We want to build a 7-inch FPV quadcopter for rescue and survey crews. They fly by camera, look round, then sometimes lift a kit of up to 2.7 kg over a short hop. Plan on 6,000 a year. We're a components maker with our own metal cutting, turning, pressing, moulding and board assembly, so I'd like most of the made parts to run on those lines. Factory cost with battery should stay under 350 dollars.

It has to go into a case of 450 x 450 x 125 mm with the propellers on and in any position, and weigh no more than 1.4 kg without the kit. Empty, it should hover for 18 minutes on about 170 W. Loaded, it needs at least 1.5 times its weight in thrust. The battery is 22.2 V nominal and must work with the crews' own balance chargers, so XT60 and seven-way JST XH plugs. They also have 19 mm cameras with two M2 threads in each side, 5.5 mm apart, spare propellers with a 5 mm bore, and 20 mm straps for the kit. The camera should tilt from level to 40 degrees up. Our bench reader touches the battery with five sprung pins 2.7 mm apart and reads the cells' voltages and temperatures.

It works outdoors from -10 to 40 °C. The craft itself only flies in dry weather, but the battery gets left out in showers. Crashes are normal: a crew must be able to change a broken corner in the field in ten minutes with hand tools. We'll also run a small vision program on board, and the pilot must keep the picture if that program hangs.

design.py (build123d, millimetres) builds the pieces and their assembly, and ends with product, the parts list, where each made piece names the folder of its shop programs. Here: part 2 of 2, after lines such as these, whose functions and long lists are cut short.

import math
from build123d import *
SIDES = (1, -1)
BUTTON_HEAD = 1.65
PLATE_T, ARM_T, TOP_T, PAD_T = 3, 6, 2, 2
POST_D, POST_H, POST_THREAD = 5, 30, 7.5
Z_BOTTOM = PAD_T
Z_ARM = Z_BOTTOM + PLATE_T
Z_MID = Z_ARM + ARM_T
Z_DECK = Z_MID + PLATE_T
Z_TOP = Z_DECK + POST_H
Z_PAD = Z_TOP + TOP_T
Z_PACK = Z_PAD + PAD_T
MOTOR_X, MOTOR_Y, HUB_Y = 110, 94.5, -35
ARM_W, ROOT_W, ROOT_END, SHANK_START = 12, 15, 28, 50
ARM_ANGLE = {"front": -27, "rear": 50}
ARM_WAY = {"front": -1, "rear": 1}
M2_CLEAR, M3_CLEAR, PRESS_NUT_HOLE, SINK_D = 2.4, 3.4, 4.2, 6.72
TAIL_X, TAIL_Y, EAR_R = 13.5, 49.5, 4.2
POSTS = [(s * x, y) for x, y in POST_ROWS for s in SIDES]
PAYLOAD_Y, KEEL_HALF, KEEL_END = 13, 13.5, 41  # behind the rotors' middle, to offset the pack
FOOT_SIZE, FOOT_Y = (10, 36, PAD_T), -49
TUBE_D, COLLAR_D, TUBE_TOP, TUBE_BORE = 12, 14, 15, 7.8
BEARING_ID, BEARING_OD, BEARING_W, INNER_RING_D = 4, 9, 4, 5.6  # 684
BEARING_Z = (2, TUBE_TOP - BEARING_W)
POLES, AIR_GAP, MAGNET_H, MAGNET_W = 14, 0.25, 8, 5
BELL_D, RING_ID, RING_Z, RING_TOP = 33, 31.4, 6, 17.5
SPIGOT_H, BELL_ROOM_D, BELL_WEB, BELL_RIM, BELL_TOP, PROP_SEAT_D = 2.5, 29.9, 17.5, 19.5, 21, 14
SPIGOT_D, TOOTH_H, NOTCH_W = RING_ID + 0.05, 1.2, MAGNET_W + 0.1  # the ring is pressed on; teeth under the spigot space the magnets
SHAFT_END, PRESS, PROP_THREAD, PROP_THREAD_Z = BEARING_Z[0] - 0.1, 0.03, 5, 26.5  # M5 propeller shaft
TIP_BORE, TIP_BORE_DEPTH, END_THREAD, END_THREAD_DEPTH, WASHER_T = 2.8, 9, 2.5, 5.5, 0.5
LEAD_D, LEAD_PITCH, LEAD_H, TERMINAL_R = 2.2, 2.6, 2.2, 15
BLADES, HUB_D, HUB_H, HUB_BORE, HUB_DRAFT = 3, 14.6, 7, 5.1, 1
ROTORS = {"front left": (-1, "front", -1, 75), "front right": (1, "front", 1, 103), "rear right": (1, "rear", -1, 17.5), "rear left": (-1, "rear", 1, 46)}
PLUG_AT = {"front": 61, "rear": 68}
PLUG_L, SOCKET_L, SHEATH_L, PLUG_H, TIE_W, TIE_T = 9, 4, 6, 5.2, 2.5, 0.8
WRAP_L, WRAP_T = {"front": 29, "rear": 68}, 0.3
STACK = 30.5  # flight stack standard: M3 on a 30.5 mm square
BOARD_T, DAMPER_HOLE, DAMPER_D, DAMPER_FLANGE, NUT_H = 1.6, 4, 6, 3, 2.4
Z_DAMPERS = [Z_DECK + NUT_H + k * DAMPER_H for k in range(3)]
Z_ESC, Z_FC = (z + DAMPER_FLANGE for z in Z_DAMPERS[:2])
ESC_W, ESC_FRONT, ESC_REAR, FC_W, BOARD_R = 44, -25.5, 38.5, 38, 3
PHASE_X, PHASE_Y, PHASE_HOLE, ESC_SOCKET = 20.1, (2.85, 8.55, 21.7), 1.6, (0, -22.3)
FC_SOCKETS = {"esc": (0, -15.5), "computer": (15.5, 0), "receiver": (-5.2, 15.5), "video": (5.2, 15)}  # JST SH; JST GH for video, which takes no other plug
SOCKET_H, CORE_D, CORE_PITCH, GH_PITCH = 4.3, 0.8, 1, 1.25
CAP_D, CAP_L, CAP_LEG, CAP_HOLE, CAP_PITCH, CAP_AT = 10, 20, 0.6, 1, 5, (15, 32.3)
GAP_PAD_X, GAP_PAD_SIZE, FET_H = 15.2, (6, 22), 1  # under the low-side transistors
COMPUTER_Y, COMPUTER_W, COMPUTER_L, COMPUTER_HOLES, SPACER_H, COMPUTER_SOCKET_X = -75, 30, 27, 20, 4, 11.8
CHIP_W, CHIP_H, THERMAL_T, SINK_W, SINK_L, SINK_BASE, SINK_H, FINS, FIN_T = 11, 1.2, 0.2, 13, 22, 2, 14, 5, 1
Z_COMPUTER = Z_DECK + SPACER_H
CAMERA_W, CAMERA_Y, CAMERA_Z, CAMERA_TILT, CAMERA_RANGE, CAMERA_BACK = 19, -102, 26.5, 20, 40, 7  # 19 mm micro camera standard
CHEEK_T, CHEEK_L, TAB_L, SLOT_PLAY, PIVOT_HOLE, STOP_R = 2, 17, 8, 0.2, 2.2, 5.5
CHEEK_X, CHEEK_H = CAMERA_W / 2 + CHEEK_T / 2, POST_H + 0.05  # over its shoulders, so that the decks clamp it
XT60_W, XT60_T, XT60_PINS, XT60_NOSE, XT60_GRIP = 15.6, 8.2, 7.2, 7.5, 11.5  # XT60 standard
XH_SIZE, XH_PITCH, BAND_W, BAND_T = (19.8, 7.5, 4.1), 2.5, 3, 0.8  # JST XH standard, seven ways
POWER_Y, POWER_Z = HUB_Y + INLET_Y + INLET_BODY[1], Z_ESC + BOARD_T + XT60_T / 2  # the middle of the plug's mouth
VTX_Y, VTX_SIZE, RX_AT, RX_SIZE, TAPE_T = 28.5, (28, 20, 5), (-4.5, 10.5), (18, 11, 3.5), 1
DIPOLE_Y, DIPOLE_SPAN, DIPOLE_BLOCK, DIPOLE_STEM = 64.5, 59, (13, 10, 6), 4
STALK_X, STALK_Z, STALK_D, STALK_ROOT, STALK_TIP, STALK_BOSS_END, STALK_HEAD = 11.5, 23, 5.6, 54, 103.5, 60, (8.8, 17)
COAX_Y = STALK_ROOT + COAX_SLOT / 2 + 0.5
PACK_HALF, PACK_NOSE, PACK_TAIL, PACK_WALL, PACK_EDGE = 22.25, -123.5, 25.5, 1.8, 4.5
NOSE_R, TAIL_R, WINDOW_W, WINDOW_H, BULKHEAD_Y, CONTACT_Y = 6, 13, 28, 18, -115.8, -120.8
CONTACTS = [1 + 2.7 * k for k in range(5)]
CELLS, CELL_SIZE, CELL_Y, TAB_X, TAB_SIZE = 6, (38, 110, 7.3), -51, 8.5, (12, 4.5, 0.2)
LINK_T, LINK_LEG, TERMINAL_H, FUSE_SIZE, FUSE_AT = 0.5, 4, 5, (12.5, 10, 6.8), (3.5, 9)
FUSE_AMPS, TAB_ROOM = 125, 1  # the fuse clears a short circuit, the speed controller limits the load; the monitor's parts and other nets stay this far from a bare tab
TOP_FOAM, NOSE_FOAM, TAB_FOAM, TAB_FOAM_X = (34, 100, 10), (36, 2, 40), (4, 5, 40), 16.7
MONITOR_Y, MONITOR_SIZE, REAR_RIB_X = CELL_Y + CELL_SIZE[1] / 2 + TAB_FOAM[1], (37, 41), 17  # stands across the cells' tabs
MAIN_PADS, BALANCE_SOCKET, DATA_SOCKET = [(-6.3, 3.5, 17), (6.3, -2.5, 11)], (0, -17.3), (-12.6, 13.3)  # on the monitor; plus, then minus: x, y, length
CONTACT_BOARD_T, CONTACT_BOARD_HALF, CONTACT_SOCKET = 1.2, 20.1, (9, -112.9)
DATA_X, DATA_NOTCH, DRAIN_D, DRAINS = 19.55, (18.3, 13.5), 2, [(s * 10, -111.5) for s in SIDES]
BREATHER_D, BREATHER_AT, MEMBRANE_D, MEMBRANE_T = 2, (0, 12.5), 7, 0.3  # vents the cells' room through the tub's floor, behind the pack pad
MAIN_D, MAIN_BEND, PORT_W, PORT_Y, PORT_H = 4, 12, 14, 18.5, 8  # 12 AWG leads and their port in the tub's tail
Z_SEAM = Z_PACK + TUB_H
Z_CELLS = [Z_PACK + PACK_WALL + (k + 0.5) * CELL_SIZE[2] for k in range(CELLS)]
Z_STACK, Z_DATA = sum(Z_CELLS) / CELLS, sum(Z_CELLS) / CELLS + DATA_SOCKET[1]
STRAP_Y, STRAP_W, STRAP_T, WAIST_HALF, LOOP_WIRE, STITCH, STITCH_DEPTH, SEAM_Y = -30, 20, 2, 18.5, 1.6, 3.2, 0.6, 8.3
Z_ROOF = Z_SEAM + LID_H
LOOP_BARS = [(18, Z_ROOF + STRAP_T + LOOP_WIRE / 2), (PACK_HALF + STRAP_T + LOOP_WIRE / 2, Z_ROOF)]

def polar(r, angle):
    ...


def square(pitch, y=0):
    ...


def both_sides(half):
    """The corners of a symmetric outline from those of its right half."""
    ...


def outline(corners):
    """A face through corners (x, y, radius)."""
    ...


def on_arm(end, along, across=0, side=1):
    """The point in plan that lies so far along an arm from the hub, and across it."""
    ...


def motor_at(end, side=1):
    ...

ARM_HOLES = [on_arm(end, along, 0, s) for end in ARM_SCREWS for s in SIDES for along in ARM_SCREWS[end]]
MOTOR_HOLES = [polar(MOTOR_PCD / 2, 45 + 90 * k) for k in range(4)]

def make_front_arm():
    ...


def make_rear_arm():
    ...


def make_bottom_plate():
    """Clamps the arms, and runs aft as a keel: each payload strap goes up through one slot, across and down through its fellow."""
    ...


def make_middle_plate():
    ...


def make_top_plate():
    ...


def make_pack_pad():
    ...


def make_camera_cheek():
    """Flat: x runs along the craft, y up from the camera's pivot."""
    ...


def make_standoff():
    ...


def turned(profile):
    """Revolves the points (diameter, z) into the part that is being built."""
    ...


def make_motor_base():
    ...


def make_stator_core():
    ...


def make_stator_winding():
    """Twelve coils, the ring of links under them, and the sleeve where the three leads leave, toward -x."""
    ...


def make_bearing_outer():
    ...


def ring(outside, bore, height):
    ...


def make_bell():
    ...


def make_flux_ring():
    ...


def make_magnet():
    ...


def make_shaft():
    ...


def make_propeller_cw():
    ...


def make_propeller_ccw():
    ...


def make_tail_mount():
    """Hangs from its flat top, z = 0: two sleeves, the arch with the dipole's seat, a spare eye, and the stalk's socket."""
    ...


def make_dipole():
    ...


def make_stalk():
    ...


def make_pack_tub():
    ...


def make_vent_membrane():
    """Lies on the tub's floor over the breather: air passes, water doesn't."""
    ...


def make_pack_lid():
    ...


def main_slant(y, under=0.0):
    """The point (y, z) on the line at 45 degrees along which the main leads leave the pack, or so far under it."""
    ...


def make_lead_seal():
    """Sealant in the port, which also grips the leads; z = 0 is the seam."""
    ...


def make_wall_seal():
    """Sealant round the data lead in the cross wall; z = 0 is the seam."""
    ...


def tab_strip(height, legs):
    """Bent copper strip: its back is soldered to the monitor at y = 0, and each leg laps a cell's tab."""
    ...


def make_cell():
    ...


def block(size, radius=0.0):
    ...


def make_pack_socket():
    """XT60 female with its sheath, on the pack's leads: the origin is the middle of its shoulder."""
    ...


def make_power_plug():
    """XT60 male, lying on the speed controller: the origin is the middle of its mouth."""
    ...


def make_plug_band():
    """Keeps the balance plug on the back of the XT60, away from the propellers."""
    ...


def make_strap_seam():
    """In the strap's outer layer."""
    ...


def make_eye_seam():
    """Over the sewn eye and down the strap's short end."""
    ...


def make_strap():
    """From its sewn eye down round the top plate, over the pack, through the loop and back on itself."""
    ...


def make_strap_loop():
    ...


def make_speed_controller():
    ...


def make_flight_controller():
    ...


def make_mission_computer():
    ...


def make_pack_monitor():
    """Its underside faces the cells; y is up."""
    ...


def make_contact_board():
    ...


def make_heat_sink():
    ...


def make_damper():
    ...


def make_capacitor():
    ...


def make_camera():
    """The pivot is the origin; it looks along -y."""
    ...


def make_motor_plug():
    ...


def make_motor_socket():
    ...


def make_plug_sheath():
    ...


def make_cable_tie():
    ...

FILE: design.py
def lead_wrap(end):
    def section(grow):
        return outline(both_sides([(ARM_W / 2 + grow, -ARM_T - grow, grow), (ARM_W / 2 + grow, grow / 4, grow), (4.3 + grow * 0.7, LEAD_H + 1.35 + grow, 1.2 + grow)]))
    outside, inside = section(WRAP_T), section(0)
    with BuildPart() as part:
        with BuildSketch(Plane.YZ):
            add(outside)
            add(inside, mode=Mode.SUBTRACT)
        extrude(amount=WRAP_L[end])
    return part.part


# ---- Standard parts
def screw(d, length, head, height, key, button=False):
    with BuildPart() as part:
        crown = [(head, 0.15 * height), (0.9 * head, 0.42 * height), (0.7 * head, 0.75 * height), (0.45 * head, height)] if button else [(head, 0.9 * height), (0.91 * head, height)]
        turned([(0, -length), (0.76 * d, -length), (d, 0.12 * d - length), (d, 0), (head, 0), *crown, (0, height)])
        with BuildSketch(Plane.XY.offset(height)):
            RegularPolygon(key / 2, 6, major_radius=False)
        extrude(amount=-0.55 * height, mode=Mode.SUBTRACT)
    return part.part


def make_stack_screw():
    with BuildPart() as part:
        turned([(0, -25), (2.4, -25), (3, -24.7), (3, -1.86), (SINK_D, 0), (0, 0)])
        with BuildSketch():
            RegularPolygon(1, 6, major_radius=False)
        extrude(amount=-1.3, mode=Mode.SUBTRACT)
    return part.part


def nut(d, flats, height, collar=0.0, flange=0.0):
    with BuildPart() as part:
        with BuildSketch():
            RegularPolygon(flats / 2, 6, major_radius=False)
        extrude(amount=height)
        if collar:
            turned([(0, height), (0.94 * flats, height), (0.94 * flats, height + 0.6 * collar), (0.8 * flats, height + collar), (0, height + collar)])
        if flange:
            turned([(0, 0), (flange, 0), (flange, 1), (flats, 1.7), (0, 1.7)])
        Hole(d / 2)
    return part.part


def make_press_nut():
    with BuildPart() as part:
        turned([(3, -0.9), (PRESS_NUT_HOLE, -0.9), (PRESS_NUT_HOLE, 0), (6.3, 0), (6.3, 1.5), (3, 1.5)])
    return part.part


# ---- Places
def heading(end, side):
    return ARM_ANGLE[end] if side > 0 else 180 - ARM_ANGLE[end]


def arm_place(end, side, along):
    return Location((*on_arm(end, along, 0, side), Z_MID), (0, 0, heading(end, side)))


FLIP = Rot(180, 0, 0)
MONITOR = Location(Plane((0, MONITOR_Y, Z_STACK), (-1, 0, 0), (0, 1, 0)))
CAMERA = Location((0, CAMERA_Y, CAMERA_Z), (-CAMERA_TILT, 0, 0))
ARMS = [(end, side) for side, end, _, _ in ROTORS.values()]
STATORS = [Location((*motor_at(end, side), Z_MID), (0, 0, heading(end, side))) for end, side in ARMS]
BELLS = [Location((*motor_at(end, side), Z_MID), (0, 0, angle)) for side, end, _, angle in ROTORS.values()]
HANDS = [hand for _, _, hand, _ in ROTORS.values()]

if __name__ == "__main__":
    front_arm, rear_arm, cheek, standoff = make_front_arm(), make_rear_arm(), make_camera_cheek(), make_standoff()
    base, core, winding, bell, flux_ring, magnet, shaft = make_motor_base(), make_stator_core(), make_stator_winding(), make_bell(), make_flux_ring(), make_magnet(), make_shaft()
    outer_ring, inner_ring, washer = make_bearing_outer(), ring(INNER_RING_D, BEARING_ID, BEARING_W), ring(6, 2.7, WASHER_T)
    cw, ccw, prop_nut = make_propeller_cw(), make_propeller_ccw(), nut(5, 8, 5.1, 2, 11.8)
    arm_screw, motor_screw, post_screw = (screw(3, length, 5.7, BUTTON_HEAD, 2, True) for length in (14, 10, 8))
    tail_screw, end_screw = screw(3, 8, 5.5, 3, 2.5), screw(2.5, 5, 4.7, 1.4, 1.5, True)
    camera_screw, computer_screw = screw(2, 5, 3.8, 2, 1.5), screw(2, 12, 3.8, 2, 1.5)
    stack_screw, stack_nut, lock_nut, computer_nut, press_nut = make_stack_screw(), nut(3, 5.5, NUT_H), nut(3, 5.5, NUT_H, 1.6), nut(2, 4, 1.6), make_press_nut()
    damper, spacer, foot, gap_pad = make_damper(), ring(4, 2.2, SPACER_H), block(FOOT_SIZE, 2), block((*GAP_PAD_SIZE, Z_ESC - FET_H - Z_DECK))
    cell, link, terminal, tab_foam, contact = make_cell(), tab_strip(CELL_SIZE[2] - TAB_SIZE[2], 2), tab_strip(TERMINAL_H, 1), block(TAB_FOAM), block((1.6, 3.2, 0.5))
    plug, socket, sheath, tie, seam, eye_seam = make_motor_plug(), make_motor_socket(), make_plug_sheath(), make_cable_tie(), make_strap_seam(), make_eye_seam()
    front_wrap, rear_wrap = lead_wrap("front"), lead_wrap("rear")
    turned_over = [Location((0, 0, Z_MID), (0, 180, 0)), Location((0, 0, Z_ARM))]
    stack, computer_holes = square(STACK, HUB_Y), square(COMPUTER_HOLES, COMPUTER_Y)
    z_chip, z_foam, y_balance = Z_COMPUTER + BOARD_T, (Z_CELLS[-1] + CELL_SIZE[2] / 2 + Z_ROOF - PACK_WALL) / 2, POWER_Y + 0.5 + XH_SIZE[1] / 2
    (ax, az), (bx, bz) = LOOP_BARS
    assembly = Compound(children=[
        Location((0, 0, Z_BOTTOM)) * make_bottom_plate(),  # Bottom plate-1
        *[place * foot for place in (Location((0, PAYLOAD_Y, 0)), Location((0, FOOT_Y, 0), 90))],  # Keel pad
        *[place * front_arm for place in turned_over],  # Front arm
        *[place * rear_arm for place in turned_over[::-1]],  # Rear arm
        Location((0, 0, Z_MID)) * make_middle_plate(),  # Middle plate-1
        *[Location((*p, Z_DECK)) * press_nut for p in ARM_HOLES],  # Press nut
        *[Location((*p, Z_BOTTOM)) * FLIP * arm_screw for p in ARM_HOLES],  # Arm screw, nylon patch thread lock
        *[Location((*p, Z_DECK)) * standoff for p in POSTS],  # Standoff
        *[Location((*p, Z_MID)) * FLIP * post_screw for p in POSTS],  # Standoff screw, thread lock
        *[Location((*p, Z_PAD)) * post_screw for p in POSTS[:-2]],  # Standoff screw, thread lock
        *[Location((*p, Z_PAD)) * tail_screw for p in POSTS[-2:]],  # Tail screw, thread lock
        Location((0, 0, Z_TOP)) * make_top_plate(),  # Top plate-1
        Location((0, 0, Z_PAD)) * make_pack_pad(),  # Pack pad-1
        *[place * base for place in STATORS],  # Motor base
        *[place * core for place in STATORS],  # Stator
        *[place * winding for place in STATORS],  # Stator winding
        *[place * Pos(0, 0, z) * outer_ring for place in STATORS for z in BEARING_Z],  # Bearing outer ring
        *[place * Pos(*p, -ARM_T) * FLIP * motor_screw for place in STATORS for p in MOTOR_HOLES],  # Motor screw, thread lock
        *[place * Pos(0, 0, z) * inner_ring for place in BELLS for z in BEARING_Z],  # Bearing inner ring
        *[place * shaft for place in BELLS],  # Motor shaft
        *[place * bell for place in BELLS],  # Rotor bell
        *[place * flux_ring for place in BELLS],  # Rotor ring
        *[place * Rot(0, 0, 360 / POLES * k) * magnet for place in BELLS for k in range(POLES)],  # Magnet
        *[place * Pos(0, 0, SHAFT_END - WASHER_T) * washer for place in BELLS],  # Shaft washer
        *[place * Pos(0, 0, SHAFT_END - WASHER_T) * FLIP * end_screw for place in BELLS],  # Shaft screw, thread lock
        *[place * Pos(0, 0, BELL_TOP) * cw for place, hand in zip(BELLS, HANDS) if hand > 0],  # Propeller CW
        *[place * Pos(0, 0, BELL_TOP) * ccw for place, hand in zip(BELLS, HANDS) if hand < 0],  # Propeller CCW
        *[place * Pos(0, 0, BELL_TOP + HUB_H) * prop_nut for place in BELLS],  # Prop nut
        *[arm_place(end, side, PLUG_AT[end]) * plug for end, side in ARMS],  # Motor plug
        *[arm_place(end, side, PLUG_AT[end]) * socket for end, side in ARMS],  # Motor socket
        *[arm_place(end, side, PLUG_AT[end] + at) * Rot(0, 0, turn) * sheath for end, side in ARMS for at, turn in ((PLUG_L, 0), (-SOCKET_L, 180))],  # Plug sheath
        *[arm_place(end, side, PLUG_AT[end] - SOCKET_L / 2) * tie for end, side in ARMS],  # Cable tie
        *[arm_place("front", side, PLUG_AT["front"] + PLUG_L + SHEATH_L) * front_wrap for side in (-1, 1)],  # Front lead wrap
        *[arm_place("rear", side, PLUG_AT["rear"] + PLUG_L + SHEATH_L) * rear_wrap for side in (1, -1)],  # Rear lead wrap
        *[Location((*p, Z_MID)) * FLIP * stack_screw for p in stack],  # Stack screw, thread lock
        *[Location((*p, Z_DECK)) * stack_nut for p in stack],  # Stack nut
        *[Location((*p, z)) * damper for z in Z_DAMPERS[:2] for p in stack],  # Damper
        *[Location((*p, Z_DAMPERS[2])) * lock_nut for p in stack],  # Stack lock nut
        Location((0, HUB_Y, Z_ESC)) * make_speed_controller(),  # Speed controller board-1
        Location((0, HUB_Y, Z_FC)) * make_flight_controller(),  # Flight controller board-1
        Location((CAP_AT[0], HUB_Y + CAP_AT[1], Z_ESC + BOARD_T)) * make_capacitor(),  # Capacitor-1
        Location((0, POWER_Y, POWER_Z)) * make_power_plug(),  # Power plug-1
        *[Location((s * GAP_PAD_X, HUB_Y, Z_DECK)) * gap_pad for s in SIDES],  # Gap pad
        *[Location((*p, Z_MID)) * FLIP * computer_screw for p in computer_holes],  # Computer screw, thread lock
        *[Location((*p, Z_DECK)) * spacer for p in computer_holes],  # Computer spacer
        *[Location((*p, z_chip)) * computer_nut for p in computer_holes],  # Computer nut
        Location((0, COMPUTER_Y, Z_COMPUTER)) * make_mission_computer(),  # Mission computer board-1
        Location((0, COMPUTER_Y, z_chip)) * block((CHIP_W, CHIP_W, CHIP_H)),  # Processor-1
        Location((0, COMPUTER_Y, z_chip + CHIP_H)) * block((CHIP_W, CHIP_W, THERMAL_T)),  # Thermal pad-1
        Location((0, COMPUTER_Y, z_chip + CHIP_H + THERMAL_T)) * make_heat_sink(),  # Heat sink-1
        *[Location(Plane((s * CHEEK_X - CHEEK_T / 2, CAMERA_Y, CAMERA_Z), (0, 1, 0), (1, 0, 0))) * cheek for s in SIDES],  # Camera cheek
        CAMERA * make_camera(),  # Camera-1
        *[CAMERA * Location((s * (CAMERA_W / 2 + CHEEK_T), 0, z), (0, s * 90, 0)) * camera_screw for s in SIDES for z in (0, -STOP_R)],  # Camera screw, thread lock
        Location((0, VTX_Y, Z_DECK)) * block((VTX_SIZE[0] - 4, VTX_SIZE[1] - 4, TAPE_T)),  # Transmitter tape-1
        Location((0, VTX_Y, Z_DECK + TAPE_T)) * block(VTX_SIZE, 2),  # Video transmitter-1
        Location((*RX_AT, Z_DECK)) * block((RX_SIZE[0] - 2, RX_SIZE[1] - 2, TAPE_T)),  # Receiver tape-1
        Location((*RX_AT, Z_DECK + TAPE_T)) * block(RX_SIZE, 1),  # Receiver-1
        Location((0, 0, Z_TOP)) * make_tail_mount(),  # Tail mount-1
        Location((0, DIPOLE_Y, Z_TOP)) * make_dipole(),  # T antenna-1
        Location((STALK_X, STALK_ROOT, STALK_Z), (-90, 0, 0)) * make_stalk(),  # Video antenna-1
        Location((0, 0, Z_SEAM)) * make_pack_tub(),  # Pack tub-1
        Location((0, 0, Z_SEAM)) * make_pack_lid(),  # Pack lid-1
        Location((*BREATHER_AT, Z_PACK + PACK_WALL)) * make_vent_membrane(),  # Vent membrane-1
        *[Location((0, CELL_Y, z), (0, 180 * (k % 2), 0)) * cell for k, z in enumerate(Z_CELLS)],  # Battery cell
        *[Location((TAB_X * (-1) ** k, MONITOR_Y, z + TAB_SIZE[2] / 2)) * link for k, z in enumerate(Z_CELLS[:-1])],  # Cell link
        *[Location((-TAB_X, MONITOR_Y, z), (0, turn, 0)) * Pos(0, 0, TAB_SIZE[2] / 2) * terminal for z, turn in ((Z_CELLS[0], 0), (Z_CELLS[-1], 180))],  # Cell terminal
        MONITOR * make_pack_monitor(),  # Pack monitor board-1
        MONITOR * Pos(*FUSE_AT, BOARD_T) * block(FUSE_SIZE, 0.5),  # Pack fuse-1
        Location((0, CELL_Y, z_foam - TOP_FOAM[2] / 2)) * block(TOP_FOAM),  # Cell foam-1
        Location((0, CELL_Y - (CELL_SIZE[1] + NOSE_FOAM[1]) / 2, Z_STACK - NOSE_FOAM[2] / 2)) * block(NOSE_FOAM),  # Nose foam-1
        *[Location((x, MONITOR_Y - TAB_FOAM[1] / 2, Z_STACK - TAB_FOAM[2] / 2)) * tab_foam for x in (-TAB_FOAM_X, 0, TAB_FOAM_X)],  # Tab foam
        Location((0, 0, Z_SEAM)) * make_lead_seal(),  # Lead seal-1
        Location((0, 0, Z_SEAM)) * make_wall_seal(),  # Wall seal-1
        Location((0, POWER_Y, POWER_Z)) * make_pack_socket(),  # Pack socket-1
        Location((0, y_balance, POWER_Z + XT60_T / 2)) * block(XH_SIZE),  # Balance plug-1
        Location((0, y_balance, POWER_Z)) * make_plug_band(),  # Plug band-1
        Location((0, 0, Z_SEAM)) * make_contact_board(),  # Contact board-1
        *[Location((x, CONTACT_Y, Z_SEAM + CONTACT_BOARD_T)) * contact for x in CONTACTS],  # Pack contact
        Location((0, STRAP_Y, 0)) * make_strap(),  # Strap-1
        *[Location((0, STRAP_Y + s * SEAM_Y, 0)) * seam for s in SIDES],  # Strap seam
        *[Location((0, STRAP_Y + s * SEAM_Y, 0)) * eye_seam for s in SIDES],  # Strap eye seam
        Location(((ax + bx) / 2, STRAP_Y, (az + bz) / 2), (0, math.degrees(math.atan2(az - bz, bx - ax)), 0)) * make_strap_loop(),  # Strap loop-1
    ])

    ALLOY, PLATE = ({"material": f"aluminium {grade}-T6", "finish": "black anodised"} for grade in (7075, 6061))
    LAMINATE = {"material": "phenolic laminate", "finish": "#1d1e21 plastic"}
    SEALANT = {"bought": "polyurethane sealant", "material": "TPU", "finish": "black rubber"}
    STATOR = "wound brushless motor stator 2807, 12 slots, 1300 rpm/V, 22.2 V 42 A, sensorless"
    MOTOR_PLUG = "keyed 3-pole motor connector pair with sheaths, 45 A peak"  # 2 mm bullet contacts; the rating is assumed
    STRAP = "hook-and-loop webbing strap 20 x 300 with steel loop"
    pieces = {
        "Bottom plate": {"folder": "bottom_plate", **PLATE},
        "Middle plate": {"folder": "middle_plate", **PLATE},
        "Top plate": {"folder": "top_plate", **LAMINATE},
        "Front arm": {"folder": "front_arm", **ALLOY},
        "Rear arm": {"folder": "rear_arm", **ALLOY},
        "Camera cheek": {"folder": "camera_cheek", **LAMINATE},
        "Standoff": {"folder": "standoff", "material": "aluminium 6061-T6", "finish": "black anodised"},
        "Pack pad": {"folder": "pack_pad", "material": "rubber EPDM", "finish": "black rubber"},
        "Motor base": {"folder": "motor_base", "material": "aluminium 7075-T6", "finish": "black anodised"},
        "Rotor bell": {"folder": "rotor_bell", "material": "aluminium 7075-T6", "finish": "black anodised"},
        "Rotor ring": {"folder": "rotor_ring", "material": "mild steel S235", "finish": "black paint"},
        "Motor shaft": {"folder": "motor_shaft", "material": "stainless steel 420", "finish": "stainless steel"},
        "Propeller CW": {"folder": "propeller_cw", "material": "PC", "finish": "#38342f clear"},
        "Propeller CCW": {"folder": "propeller_ccw", "material": "PC", "finish": "#38342f clear"},
        "Tail mount": {"folder": "tail_mount", "material": "TPU", "finish": "#222326 plastic"},
        "Pack tub": {"folder": "pack_tub", "material": "PC-ABS V0", "finish": "#0c0e13 gloss plastic"},
        "Pack lid": {"folder": "pack_lid", "material": "PC-ABS V0", "finish": "#0c0e13 gloss plastic"},
        "Heat sink": {"folder": "heat_sink", "material": "aluminium 6063-T6", "finish": "black anodised"},
        "Speed controller board": {"folder": "speed_controller", "material": "FR4", "finish": "black plastic"},
        "Flight controller board": {"folder": "flight_controller", "material": "FR4", "finish": "black plastic"},
        "Mission computer board": {"folder": "mission_computer", "material": "FR4", "finish": "green plastic"},
        "Pack monitor board": {"folder": "pack_monitor", "material": "FR4", "finish": "black plastic"},
        "Contact board": {"folder": "contact_board", "material": "FR4", "finish": "black plastic"},
        "Stator": {"bought": STATOR, "material": "steel", "finish": "#3d4a40 paint", "grams": 14},
        "Stator winding": {"bought": STATOR, "material": "copper", "finish": "#3e2a18 gloss paint", "grams": 9},
        "Magnet": {"bought": "rotor arc magnet N52H 8 x 5 x 1", "material": "NdFeB", "finish": "nickel", "grams": 0.31},
        "Bearing outer ring": {"bought": "BEARING 684"},
        "Bearing inner ring": {"bought": "BEARING 684"},
        "Shaft washer": {"bought": "ISO7089 M2.5", "finish": "brass"},
        "Shaft screw, thread lock": {"bought": "ISO7380 M2.5x5"},
        "Prop nut": {"bought": "DIN 6926 M5 flanged nylon-insert lock nut", "material": "steel", "finish": "blackened steel", "grams": 2.3,
                     "threads": [{"male": False, "d": 5, "pitch": 0.8, "from": [0, 0, 0], "to": [0, 0, 7.1]}]},
        "Arm screw, nylon patch thread lock": {"bought": "ISO7380 M3x14", "finish": "blackened steel"},  # ordered with a dry nylon patch near the tip, where the press nut grips
        "Motor screw, thread lock": {"bought": "ISO7380 M3x10", "finish": "blackened steel"},
        "Standoff screw, thread lock": {"bought": "ISO7380 M3x8", "finish": "blackened steel"},
        "Tail screw, thread lock": {"bought": "ISO4762 M3x8", "finish": "blackened steel"},
        "Press nut": {"bought": "CLINCH M3"},
        "Stack screw, thread lock": {"bought": "ISO10642 M3x25", "finish": "blackened steel"},
        "Stack nut": {"bought": "ISO4032 M3"},
        "Stack lock nut": {"bought": "ISO10511 M3"},
        "Computer screw, thread lock": {"bought": "ISO4762 M2x12", "finish": "blackened steel"},
        "Computer nut": {"bought": "ISO4032 M2"},
        "Computer spacer": {"bought": "round spacer 4 x 2.2 x 4", "material": "aluminium", "finish": "aluminium", "grams": 0.1},
        "Camera screw, thread lock": {"bought": "ISO4762 M2x5", "finish": "blackened steel"},
        "Damper": {"bought": "silicone grommet M3 x 7.6 for a 4 mm hole", "material": "silicone", "finish": "#d8c81e rubber", "grams": 0.15},
        "Capacitor": {"bought": "low-ESR electrolytic capacitor 470 uF 50 V, 10 x 20", "finish": "black plastic", "grams": 3},
        "Gap pad": {"bought": "soft thermal gap pad 6 W/mK, 6 x 22 x 5, pressed to 4.4", "material": "silicone", "finish": "#7d8aa0 rubber", "grams": 2},
        "Keel pad": {"bought": "self-adhesive rubber pad 10 x 36 x 2", "material": "rubber EPDM", "finish": "black rubber", "grams": 0.8},
        "Transmitter tape": {"bought": "double-sided foam tape 24 x 16 x 1", "material": "foam", "finish": "dark grey plastic", "grams": 0.2},
        "Receiver tape": {"bought": "double-sided foam tape 16 x 9 x 1", "material": "foam", "finish": "dark grey plastic", "grams": 0.1},
        "Processor": {"bought": "vision processor chip with memory, BGA 11 x 11, 2.5 W", "finish": "black plastic", "grams": 0.4},
        "Thermal pad": {"bought": "adhesive thermal pad 11 x 11 x 0.2", "finish": "grey plastic", "grams": 0.05},
        "Camera": {"bought": "19 mm micro FPV camera with brass M2 inserts, 5 V 0.6 W", "finish": "black plastic", "grams": 8,
                   "threads": [{"male": False, "d": 2, "pitch": 0.4, "from": [s * CAMERA_W / 2, 0, z], "to": [s * (CAMERA_W / 2 - 4), 0, z]} for s in SIDES for z in (0, -STOP_R)]},
        "Video transmitter": {"bought": "5.8 GHz video transmitter module, 9 to 26 V, 4 W", "finish": "black anodised", "grams": 7},
        "Receiver": {"bought": "2.4 GHz radio receiver module in heat-shrink, 5 V 0.5 W", "finish": "#2f5a3c plastic", "grams": 1.5},
        "T antenna": {"bought": "2.4 GHz T dipole antenna, 59 mm", "finish": "#222326 plastic", "grams": 2.5},
        "Video antenna": {"bought": "5.8 GHz stalk antenna, 50 mm", "finish": "#34363a plastic", "grams": 4},
        "Power plug": {"bought": "XT60PW male board connector, 60 A, 180 A peak", "material": "PA6", "finish": "#e6b412 plastic", "grams": 4},
        "Pack socket": {"bought": "XT60 female cable connector with sheath, 60 A, 180 A peak", "material": "PA6", "finish": "#e6b412 plastic", "grams": 4},
        "Balance plug": {"bought": "JST XH 7-way balance plug, 3 A", "material": "PA6", "finish": "white plastic", "grams": 0.6},
        "Plug band": {"bought": "silicone band 3 x 0.8", "material": "silicone", "finish": "black rubber", "grams": 0.2},
        "Battery cell": {"bought": "lithium polymer pouch cell 3.7 V 3 Ah 60C", "finish": "aluminium", "grams": 69},
        "Cell link": {"bought": "nickel-plated copper U link 12 x 7.1 x 0.5", "material": "copper", "finish": "nickel", "grams": 0.8},
        "Cell terminal": {"bought": "nickel-plated copper angle tab 12 x 5 x 0.5", "material": "copper", "finish": "nickel", "grams": 0.5},
        "Pack fuse": {"bought": f"surface-mount high-current fuse {FUSE_AMPS} A 75 V, 12.5 x 10 x 6.8", "finish": "black plastic", "grams": 2},
        "Cell foam": {"bought": "self-adhesive soft open-cell foam pad 34 x 100 x 10", "material": "foam", "finish": "dark grey plastic", "grams": 1},  # pressed to 7.6; leaves the cells 10 % to swell
        "Nose foam": {"bought": "self-adhesive firm foam pad 36 x 40 x 2", "material": "foam", "finish": "dark grey plastic", "grams": 0.3},
        "Tab foam": {"bought": "self-adhesive firm foam strip 4 x 5 x 40", "material": "foam", "finish": "dark grey plastic", "grams": 0.1},
        "Vent membrane": {"bought": "self-adhesive ePTFE vent membrane 7 x 0.3 on an acrylic adhesive ring, 100 ml/min at 7 kPa", "finish": "white plastic", "grams": 0.02},
        "Lead seal": {**SEALANT, "grams": 0.8},
        "Wall seal": {**SEALANT, "grams": 0.05},
        "Pack contact": {"bought": "gold-plated surface-mount contact pad 3.2 x 1.6", "material": "brass", "finish": "gold", "grams": 0.02},
        "Motor plug": {"bought": MOTOR_PLUG, "material": "PA6", "finish": "#e6b412 plastic", "grams": 1},
        "Motor socket": {"bought": MOTOR_PLUG, "material": "PA6", "finish": "#e6b412 plastic", "grams": 1},
        "Plug sheath": {"bought": MOTOR_PLUG, "material": "PA6", "finish": "#3c3f45 plastic", "grams": 0.2},
        "Cable tie": {"bought": "nylon cable tie 2.5 x 100", "material": "PA6", "finish": "black plastic", "grams": 0.2, "flexible": True},
        "Front lead wrap": {"bought": "cloth harness tape 19 mm, wound 29 long", "material": "fabric", "finish": "#26282c plastic", "grams": 0.3},
        "Rear lead wrap": {"bought": "cloth harness tape 19 mm, wound 68 long", "material": "fabric", "finish": "#26282c plastic", "grams": 0.7},
        "Strap": {"bought": STRAP, "material": "fabric", "finish": "#17181a rubber", "grams": 7},
        "Strap seam": {"bought": STRAP, "material": "fabric", "finish": "#b9b3a2 plastic", "grams": 0.05},
        "Strap eye seam": {"bought": STRAP, "material": "fabric", "finish": "#b9b3a2 plastic", "grams": 0.02},
        "Strap loop": {"bought": STRAP, "material": "steel", "finish": "#77736a steel", "grams": 0.9},
    }

    def copies(name, last, first=1):
        return [f"{name}-{k}" for k in range(first, last + 1)]

    def share(name, each, k):
        """The copies that belong to rotor k (from 1)."""
        return copies(name, each * k, each * (k - 1) + 1)

    UP, DOWN, FORE, AFT, ACROSS, BACK = [0, 0, 1], [0, 0, -1], [0, -1, 0], [0, 1, 0], [1, 0, 0], [-1, 0, 0]

    def put(names, way=UP, travel=30):
        return {"put": [names] if isinstance(names, str) else names, "from": way, "travel": travel}

    def cable(d, finish, *points):
        return {"d": d, "finish": finish, "through": [[p[2] if len(p) > 2 else "frame", list(p[0]), list(p[1])] for p in points]}

    def harness(colours, *points):
        """Cores side by side, through points (place, direction, the way the row counts from pin 1, pitch, body)."""
        def core(shift, at, way, row, pitch=CORE_PITCH, body="frame"):
            return Vector(at) + Vector(row).normalized() * shift * pitch, way, body
        return [cable(CORE_D, f"{colour} plastic", *[core(k - (len(colours) - 1) / 2, *point) for point in points]) for k, colour in enumerate(colours)]

    def main_lead(side):
        """From its pad on the monitor, out through the port and round under the pack's tail to the XT60; plus is at +x."""
        (x, y, length), lane, rear = MAIN_PADS[side < 0], side * XT60_PINS / 2, POWER_Y + XT60_GRIP
        y_pad, turn, slant = MONITOR_Y + BOARD_T + MAIN_D / 2, MAIN_BEND / math.sqrt(2), (0, 1, -1)
        bent = main_slant(y_pad + MAIN_BEND - turn)
        return cable(MAIN_D, "red rubber" if side > 0 else "black rubber", ((-x, y_pad, Z_STACK + y + length / 2 - 1), DOWN), (((lane - 3 * x) / 4, y_pad, bent[1] + turn), (-0.15 * side, 0, -1)),
                     ((lane, *bent), slant), ((lane, *main_slant(rear + turn)), slant), ((lane, rear + MAIN_BEND, POWER_Z + MAIN_BEND), DOWN), ((lane, rear, POWER_Z), FORE))

    def motor_leads(end, side):
        """Three leads from the speed controller to the arm's socket, and three from its plug to the stator."""
        way, (dx, dy), z_pad, z_lead = ARM_WAY[end], polar(1, heading(end, side)), Z_ESC + BOARD_T + LEAD_D / 2, Z_MID + LEAD_H
        (mx, my), out, leads = motor_at(end, side), (dx, dy, 0), []
        for k, y in enumerate(PHASE_Y):
            across = way * (k - 1) * LEAD_PITCH
            pad, socket_at = (side * PHASE_X, HUB_Y + way * y, z_pad), (*on_arm(end, PLUG_AT[end] - SOCKET_L - SHEATH_L, across, side), z_lead)
            lane = (side * (PHASE_X + (2 - k) * (LEAD_D + 0.1)), HUB_Y + PHASE_Y[2] - 1, z_pad)
            if end == "front":
                start = [(pad, (side, (-0.3, -0.3, 0.5)[k], 0))]
            else:
                edge = (side * (ESC_W + LEAD_D) / 2, pad[1] + 6.5, z_pad)
                start = [(pad, (side * 0.15, 1, 0)), (edge, (side * 0.6, 1, -0.1)) if k == 2 else (lane, (side * (0.6 - 0.1 * k), 1, 0))]
            wrap_at = PLUG_AT[end] + PLUG_L + SHEATH_L
            terminal = (mx - TERMINAL_R * dx - side * across * dy, my - TERMINAL_R * dy + side * across * dx, z_lead)
            leads += [cable(LEAD_D, "black rubber", *start, (socket_at, out)),
                      cable(LEAD_D, "black rubber", *[((*on_arm(end, wrap_at + u, across, side), z_lead), out) for u in (0, WRAP_L[end])], (terminal, out))]
        return leads

    props = ["Propeller CCW-1", "Propeller CW-1", "Propeller CCW-2", "Propeller CW-2"]
    arms = copies("Front arm", 2) + copies("Rear arm", 2)
    wraps = copies("Front lead wrap", 2) + copies("Rear lead wrap", 2)
    bodies, joints, drives, joins, motor_steps, plug_steps = {"frame": ["Middle plate-1"], "camera": ["Camera-1", *copies("Camera screw, thread lock", 4)]}, [], [], [], [], []
    for k, (name, (side, end, hand, _)) in enumerate(ROTORS.items(), 1):
        rotor = f"{name} rotor"
        bodies[rotor] = [*[f"{piece}-{k}" for piece in ("Motor shaft", "Rotor bell", "Rotor ring", "Shaft washer", "Shaft screw, thread lock", "Prop nut")], props[k - 1],
                         *share("Magnet", POLES, k), *share("Bearing inner ring", 2, k)]
        joints.append({"name": rotor, "type": "hinge", "on": "frame", "moves": rotor, "at": [*motor_at(end, side), Z_MID + TUBE_TOP], "axis": [0, 0, -hand]})
        drives.append({"joint": rotor, "by": [f"Stator-{k}", f"Rotor ring-{k}"], "rated": 0.14, "peak": 0.3, "speed": 21500 * 6, "brake": False})
        joins += [[inner, f"Motor shaft-{k}", "press"] for inner in share("Bearing inner ring", 2, k)]  # a light press, js5
        joins += [*[[seated, f"Motor base-{k}", "glue"] for seated in (f"Stator-{k}", *share("Bearing outer ring", 2, k))],
                  *[[pressed, f"Rotor bell-{k}", "press"] for pressed in (f"Motor shaft-{k}", f"Rotor ring-{k}")], *[[m, f"Rotor ring-{k}", "glue"] for m in share("Magnet", POLES, k)],
                  [f"Cable tie-{k}", arms[k - 1], "tie"], [f"Cable tie-{k}", f"Motor socket-{k}", "tie"], [wraps[k - 1], arms[k - 1], "glue"]]
        # A loading comb sets a bell's magnets together. Each bell is then balanced in two planes to 0.07 g mm, with putty under the magnets and inside the spigot; the putty isn't drawn
        # Each bearing is pressed on by its inner ring, with the shaft's tip on the anvil; the outer rings slide into retaining compound, so no press force crosses the balls
        lower, upper = ([f"Bearing outer ring-{n}", f"Bearing inner ring-{n}"] for n in (2 * k - 1, 2 * k))
        motor_steps += [
            {"group": f"stator {k}", "steps": [{"put": [f"Motor base-{k}"]}, put([f"Stator-{k}", f"Stator winding-{k}"], UP, 20)]},
            {"group": f"motor {k}", "steps": [{"put": [f"Rotor bell-{k}"]}, put(f"Motor shaft-{k}", DOWN), put(f"Rotor ring-{k}", DOWN, 15), put(share("Magnet", POLES, k), DOWN, 15),
                                              put(upper, DOWN, 20), put(f"@stator {k}", DOWN, 20), put(lower, DOWN, 10),
                                              put(f"Shaft washer-{k}", DOWN, 10), put(f"Shaft screw, thread lock-{k}", DOWN, 10)]},
            put(f"@motor {k}"), put(share("Motor screw, thread lock", 4, k), DOWN, 15)]
        plug_steps += [put([f"Motor plug-{k}", f"Motor socket-{k}", *share("Plug sheath", 2, k)]), {"put": [f"Cable tie-{k}"], "in_place": "tied"}, {"put": [wraps[k - 1]], "in_place": "wound"}]
    joints.append({"name": "camera tilt", "type": "hinge", "on": "frame", "moves": "camera", "at": [0, CAMERA_Y, CAMERA_Z], "axis": [-1, 0, 0],
                   "range": [-CAMERA_TILT, CAMERA_RANGE - CAMERA_TILT], "holds_by": ["Camera cheek-1", "Camera-1"]})
    cells, links, terminals, tab_foams = copies("Battery cell", CELLS), copies("Cell link", CELLS - 1), copies("Cell terminal", 2), copies("Tab foam", 3)
    joins += [*[[n, "Middle plate-1", "press"] for n in copies("Press nut", 8)], *[[pad, "Bottom plate-1", "glue"] for pad in copies("Keel pad", 2)],
              ["Pack pad-1", "Top plate-1", "glue"], ["Receiver tape-1", "Middle plate-1", "glue"], ["Receiver-1", "Receiver tape-1", "glue"],
              ["Transmitter tape-1", "Middle plate-1", "glue"], ["Video transmitter-1", "Transmitter tape-1", "glue"],
              *[[pad, "Middle plate-1", "glue"] for pad in copies("Gap pad", 2)], *[[part, "Speed controller board-1", "solder"] for part in ("Capacitor-1", "Power plug-1")],
              ["Pack socket-1", "Power plug-1", "press"], *[["Plug band-1", held, "tie"] for held in ("Pack socket-1", "Balance plug-1")],  # the split pins grip their sockets
              ["Processor-1", "Mission computer board-1", "solder"], ["Thermal pad-1", "Processor-1", "glue"], ["Heat sink-1", "Thermal pad-1", "glue"],
              ["T antenna-1", "Tail mount-1", "snap"], ["Video antenna-1", "Tail mount-1", "snap"],
              ["Pack lid-1", "Pack tub-1", "weld"],  # ultrasonic, at the tongue all round the cells' room; the energy director isn't drawn
              *[[a, b, "glue"] for a, b in zip([*cells, "Cell foam-1"], ["Pack tub-1", *cells])],  # transfer tape, not drawn
              ["Nose foam-1", cells[2], "glue"], *[[strip, "Pack monitor board-1", "glue"] for strip in tab_foams],
              *[[part, cells[k + n], "solder"] for k, part in enumerate(links) for n in (0, 1)], *[[part, end, "solder"] for part, end in zip(terminals, (cells[0], cells[-1]))],
              *[[part, "Pack monitor board-1", "solder"] for part in (*links, *terminals, "Pack fuse-1")],
              *[[c, "Contact board-1", "solder"] for c in copies("Pack contact", len(CONTACTS))],
              ["Contact board-1", "Pack tub-1", "glue"], ["Lead seal-1", "Pack tub-1", "glue"], ["Wall seal-1", "Pack lid-1", "glue"], ["Vent membrane-1", "Pack tub-1", "glue"],
              *[["Strap-1", held, "tie"] for held in ("Pack lid-1", "Top plate-1")]]  # pulled tight and closed by hook and loop

    order = [
        {"put": ["Middle plate-1"]}, put(copies("Press nut", 8)), put(copies("Stack screw, thread lock", 4), DOWN), put(copies("Stack nut", 4)),
        *[put(name, DOWN, 15) for name in arms], put("Bottom plate-1", DOWN, 15), put(copies("Arm screw, nylon patch thread lock", 8), DOWN, 20),
        put(copies("Keel pad", 2), DOWN, 10), put(copies("Standoff", 8)), put(copies("Standoff screw, thread lock", 8), DOWN, 15), *motor_steps,
        put(copies("Gap pad", 2)), put("Receiver tape-1"), put("Receiver-1"),
        {"group": "deck 1", "steps": [{"put": ["Speed controller board-1"]}, put(["Capacitor-1", "Power plug-1"], UP, 10), put(share("Damper", 4, 1), UP, 10)]}, put("@deck 1"),
        {"group": "deck 2", "steps": [{"put": ["Flight controller board-1"]}, put(share("Damper", 4, 2), UP, 10)]}, put("@deck 2"),
        put(copies("Stack lock nut", 4)), *plug_steps,
        {"group": "computer", "steps": [{"put": ["Mission computer board-1"]}, put("Processor-1"), put("Thermal pad-1"), put("Heat sink-1")]},
        put(copies("Computer screw, thread lock", 4), DOWN, 15), put(copies("Computer spacer", 4)), put("@computer"), put(copies("Computer nut", 4)),
        put("Transmitter tape-1"), put("Video transmitter-1"),
        {"group": "tail", "steps": [{"put": ["Tail mount-1"]}, put("Video antenna-1", AFT, 15), put("T antenna-1", UP, 15)]}, put("@tail", UP, 35),
        {"group": "camera", "steps": [{"put": ["Camera-1"]}, *[step for k, s in enumerate(SIDES, 1) for step in (put(f"Camera cheek-{k}", [s, 0, 0], 10), put(share("Camera screw, thread lock", 2, k), [s, 0, 0], 10))]]},
        put("@camera", UP, 40),
        {"group": "top deck", "steps": [{"put": ["Top plate-1"]}, put("Pack pad-1", UP, 10)]},  # carries no lead, so it lifts off for service
        put("@top deck"), put(copies("Standoff screw, thread lock", 14, 9) + copies("Tail screw, thread lock", 2), UP, 15),
        {"group": "monitor", "steps": [{"put": ["Pack monitor board-1"]}, put("Pack fuse-1", AFT, 10), put(links + terminals, FORE, 10)]},
        {"group": "cells", "steps": [{"put": cells[:1]}, *[put(c, UP, 15) for c in cells[1:]], put("@monitor", AFT, 10),
                                     put(tab_foams, UP, 45), put("Nose foam-1", FORE, 10), put("Cell foam-1", UP, 15)]},
        {"group": "contacts", "steps": [{"put": ["Contact board-1"]}, put(copies("Pack contact", len(CONTACTS)), UP, 5)]},
        {"group": "pack", "steps": [{"put": ["Pack tub-1"]}, put("Vent membrane-1"), put("@cells", UP, 35), put("@contacts", UP, 35),
                                    {"put": ["Lead seal-1", "Wall seal-1"], "in_place": "poured"}, put("Pack lid-1", UP, 35)]},
        put("@pack"), {"put": ["Strap-1", "Strap loop-1", *copies("Strap seam", 2), *copies("Strap eye seam", 2)], "in_place": "threaded"},
        put(props, UP, 20), put(copies("Prop nut", 4), UP, 15),
        {"group": "pack plugs", "steps": [{"put": ["Pack socket-1"]}, put("Balance plug-1", UP, 5), {"put": ["Plug band-1"], "in_place": "tied"}]},
        put("@pack plugs", AFT, 10)]  # last, because this makes the craft live

    # Supply rails
    #   VBAT 22.2 V (25.2 V full), 8 A in hover, 42 to 60 A with the payload, 169 A for two seconds: six cells in series, a 125 A fuse on their tab board,
    #     two 12 AWG leads to the XT60 on the speed controller, and its capacitor
    #   VBAT 0.5 A: a 1.5 A fuse on the speed controller, eight-way harness to the flight controller
    #   12 V 0.6 A: converter on the flight controller, by the four-way cable to the video transmitter (0.33 A)
    #   5 V 3 A: converter on the flight controller, for the mission computer (0.6 A), the camera that it feeds (0.12 A) and the receiver (0.1 A)
    #   3.3 V: regulators on each board, for its controllers and sensors
    # Drives and sensors
    #   Each motor: one bridge of the speed controller (55 A), three 18 AWG leads through the plug on its arm; position from back-EMF, by comparators on a virtual star; no brake, no fan
    #   Inertial sensor and barometer on the flight controller; pack current from the speed controller's shunt, which also trips the gate drivers, by the harness
    #   Camera: three-core cable to the mission computer; serial link and video by the six-way cable to the flight controller, whose display chip feeds the transmitter
    #   Cell voltages: seven fused taps to the JST XH plug, by which an ordinary charger balances and guards each cell; the monitor, with the thermistors, is woken and read at the five contacts
    #   Stop: the radio's arming switch, by way of the receiver and the flight controller's four throttle lines; pulling the XT60, between the rear standoffs, isolates the craft
    #   Low voltage: as on all such craft nothing cuts the pack off in flight; the flight controller measures it and warns on the pilot's screen
    #   Cooling: two gap pads lead the speed controller's 11 to 15 W at the rated load into the middle plate and the arms, which lie in the rotors' air (35 to 50 K rise)
    z_fc, z_computer, z_arch = Z_FC + BOARD_T + SOCKET_H, z_chip + SOCKET_H, Z_TOP - STRAP_T - 2.2
    fc = {name: (x, HUB_Y + y, z_fc) for name, (x, y) in FC_SOCKETS.items()}
    esc_y, z_vtx, z_rx, x_rx = HUB_Y + ESC_SOCKET[1], Z_DECK + TAPE_T + VTX_SIZE[2] / 2, Z_DECK + TAPE_T + RX_SIZE[2], RX_AT[0] - RX_SIZE[0] / 2 + 2.5
    camera_port, camera_out = (CAMERA * Pos(-6, CAMERA_BACK, 6)).position, (0, *polar(1, -CAMERA_TILT))
    y_monitor, z_balance, y_port = MONITOR_Y + BOARD_T, POWER_Z + (XT60_T + XH_SIZE[2]) / 2, PORT_Y - 1
    cables = [
        *[lead for end, side in ARMS for lead in motor_leads(end, side)],
        *[main_lead(side) for side in SIDES],
        *harness(["red", "black", "yellow", "black", *["white"] * 4], ((0, esc_y, Z_ESC + BOARD_T + SOCKET_H), UP, BACK), ((0, esc_y, z_fc + 1), UP, BACK),
                 ((0, (esc_y + fc["esc"][1]) / 2, z_fc + 3.7), AFT, BACK), (fc["esc"], DOWN, BACK)),
        *harness(["red", "black", "green", "blue", "yellow", "black"], (fc["computer"], UP, FORE), ((13, HUB_Y - 9, z_arch), FORE, BACK),
                 ((COMPUTER_SOCKET_X - 0.5, COMPUTER_Y + 9, z_arch), FORE, BACK), ((COMPUTER_SOCKET_X, COMPUTER_Y, z_computer), DOWN, FORE)),
        *harness(["red", "black", "green", "blue"], (fc["receiver"], UP, ACROSS), ((-7, -13, z_arch - 1.5), (-0.4, 1, 0), ACROSS), ((x_rx, -1, z_arch - 3), (0, 1, -0.4), ACROSS),
                 ((x_rx, 6.3, 26), DOWN, ACROSS), ((x_rx, 6.3, z_rx), DOWN, ACROSS)),
        *harness(["red", "black", "yellow", "green"], (fc["video"], UP, ACROSS, GH_PITCH), ((5.5, -13, z_arch - 1.5), AFT, ACROSS), ((7, 2, 35.5), (0.4, 1, -0.5), ACROSS),
                 ((11.5, 6.5, 26), (0.3, 0.3, -1), ACROSS), ((11.5, 13, z_vtx), AFT, ACROSS), ((11.5, VTX_Y - VTX_SIZE[1] / 2, z_vtx), AFT, ACROSS)),
        *harness(["red", "black", "yellow"], (camera_port, camera_out, ACROSS, CORE_PITCH, "camera"), ((-COMPUTER_SOCKET_X + 1.5, COMPUTER_Y - 7, 33), (-0.3, 1, 0), ACROSS),
                 ((-COMPUTER_SOCKET_X, COMPUTER_Y - CORE_PITCH / 2, z_computer), DOWN, AFT)),
        cable(1.1, "black plastic", ((7.5, VTX_Y + VTX_SIZE[1] / 2, z_vtx - 1), AFT), ((8, TAIL_Y + 1, Z_DECK + 1), (0.25, 1, 0)),
              ((STALK_X, COAX_Y, STALK_Z - STALK_D / 2), (0.1, 0.1, 1))),
        cable(1.1, "black plastic", ((x_rx - 1, RX_AT[1] + 4, z_rx), (0, 0.5, 1)), ((-12, 24, 32), (0, 1, 0.8)), ((-10.5, 38, 37.5), (0.15, 1, 0.1)), ((-8.4, TAIL_Y - 1, 37.8), (0.1, 1, 0)),
              ((-7, TAIL_Y + 6, 37.8), (0.5, 1, 0)), ((-1.2, DIPOLE_Y - 1.6, 37.2), (0.75, 1, 0))),
        # The balance lead, inside the main leads' loop
        *harness(["black", *["white"] * (CELLS - 1), "red"], ((0, y_monitor + SOCKET_H, Z_STACK + BALANCE_SOCKET[1]), AFT, ACROSS),
                 *[((0, *main_slant(y, MAIN_D)), (0, 1, -1), ACROSS) for y in (y_port, y_port + 5)], ((0, y_balance + 13, z_balance + 7), DOWN, ACROSS, 1.5),
                 ((0, y_balance + XH_SIZE[1] / 2, z_balance), FORE, ACROSS, XH_PITCH)),
        # The data lead, from the contacts along the gap beside the cells
        *harness(["black", "blue", "yellow", "white", "green"], ((*CONTACT_SOCKET, Z_SEAM + CONTACT_BOARD_T + SOCKET_H), UP, ACROSS), ((CONTACT_SOCKET[0] + 5, CONTACT_SOCKET[1], Z_DATA), ACROSS, DOWN),
                 ((DATA_X - 2.7, CONTACT_SOCKET[1], Z_DATA), ACROSS, DOWN), ((DATA_X, CONTACT_SOCKET[1] + 2.7, Z_DATA), AFT, DOWN), ((DATA_X, y_monitor - 1, Z_DATA), AFT, DOWN),
                 ((DATA_X - 2.5, y_monitor + 1.5, Z_DATA), BACK, DOWN), ((2.6 - DATA_SOCKET[0], y_monitor + 1.5, Z_DATA), BACK, DOWN)),
    ]

    product = {
        "name": "7-inch FPV quadcopter drone", "yearly": 6000, "pieces": pieces, "bodies": bodies, "joins": joins, "joints": joints, "drives": drives, "cables": cables, "order": order,
        "stops": [{"joint": "camera tilt", "at": at, "between": ["Camera screw, thread lock-2", "Camera cheek-1"]} for at in (-CAMERA_TILT, CAMERA_RANGE - CAMERA_TILT)],
        "balances": True,
        # Held closer than the rest, so that in every craft the decks clamp the cheeks and each flux ring grips its bell, in frost too
        "tolerances": {"Standoff": {"datums": [[2, 0, 0]], "features": [{"at": [2, 0, POST_H], "place": 0.02}]},
                       "Camera cheek": {"datums": [[7, Z_DECK - CAMERA_Z, 1]], "features": [{"at": [7, Z_DECK + CHEEK_H - CAMERA_Z, 1], "place": 0.02}]},
                       "Rotor bell": {"features": [{"at": [SPIGOT_D / 2, 0, RING_TOP - SPIGOT_H / 2], "size": "js7"}]},
                       "Rotor ring": {"features": [{"at": [RING_ID / 2, 0, RING_TOP - SPIGOT_H / 2], "size": "JS7"}]}},
        "tools": [{"on": "Bottom plate-1", "at": [0, PAYLOAD_Y, 0], "payload_kg": 2.7}],
        "show": [{"move": {"camera tilt": -CAMERA_TILT}, "seconds": 0.6}, {"move": {"camera tilt": CAMERA_RANGE - CAMERA_TILT}, "seconds": 0.9},
                 {"move": {f"{name} rotor": 360 for name in ROTORS}, "seconds": 1.5}, {"move": {f"{name} rotor": 2880 for name in ROTORS}, "seconds": 3, "steady": True}],
        "spec": {"grams": 1050, "volts": 22.2, "watts": 170, "run_hours": 0.3, "use": "outdoor"},
    }
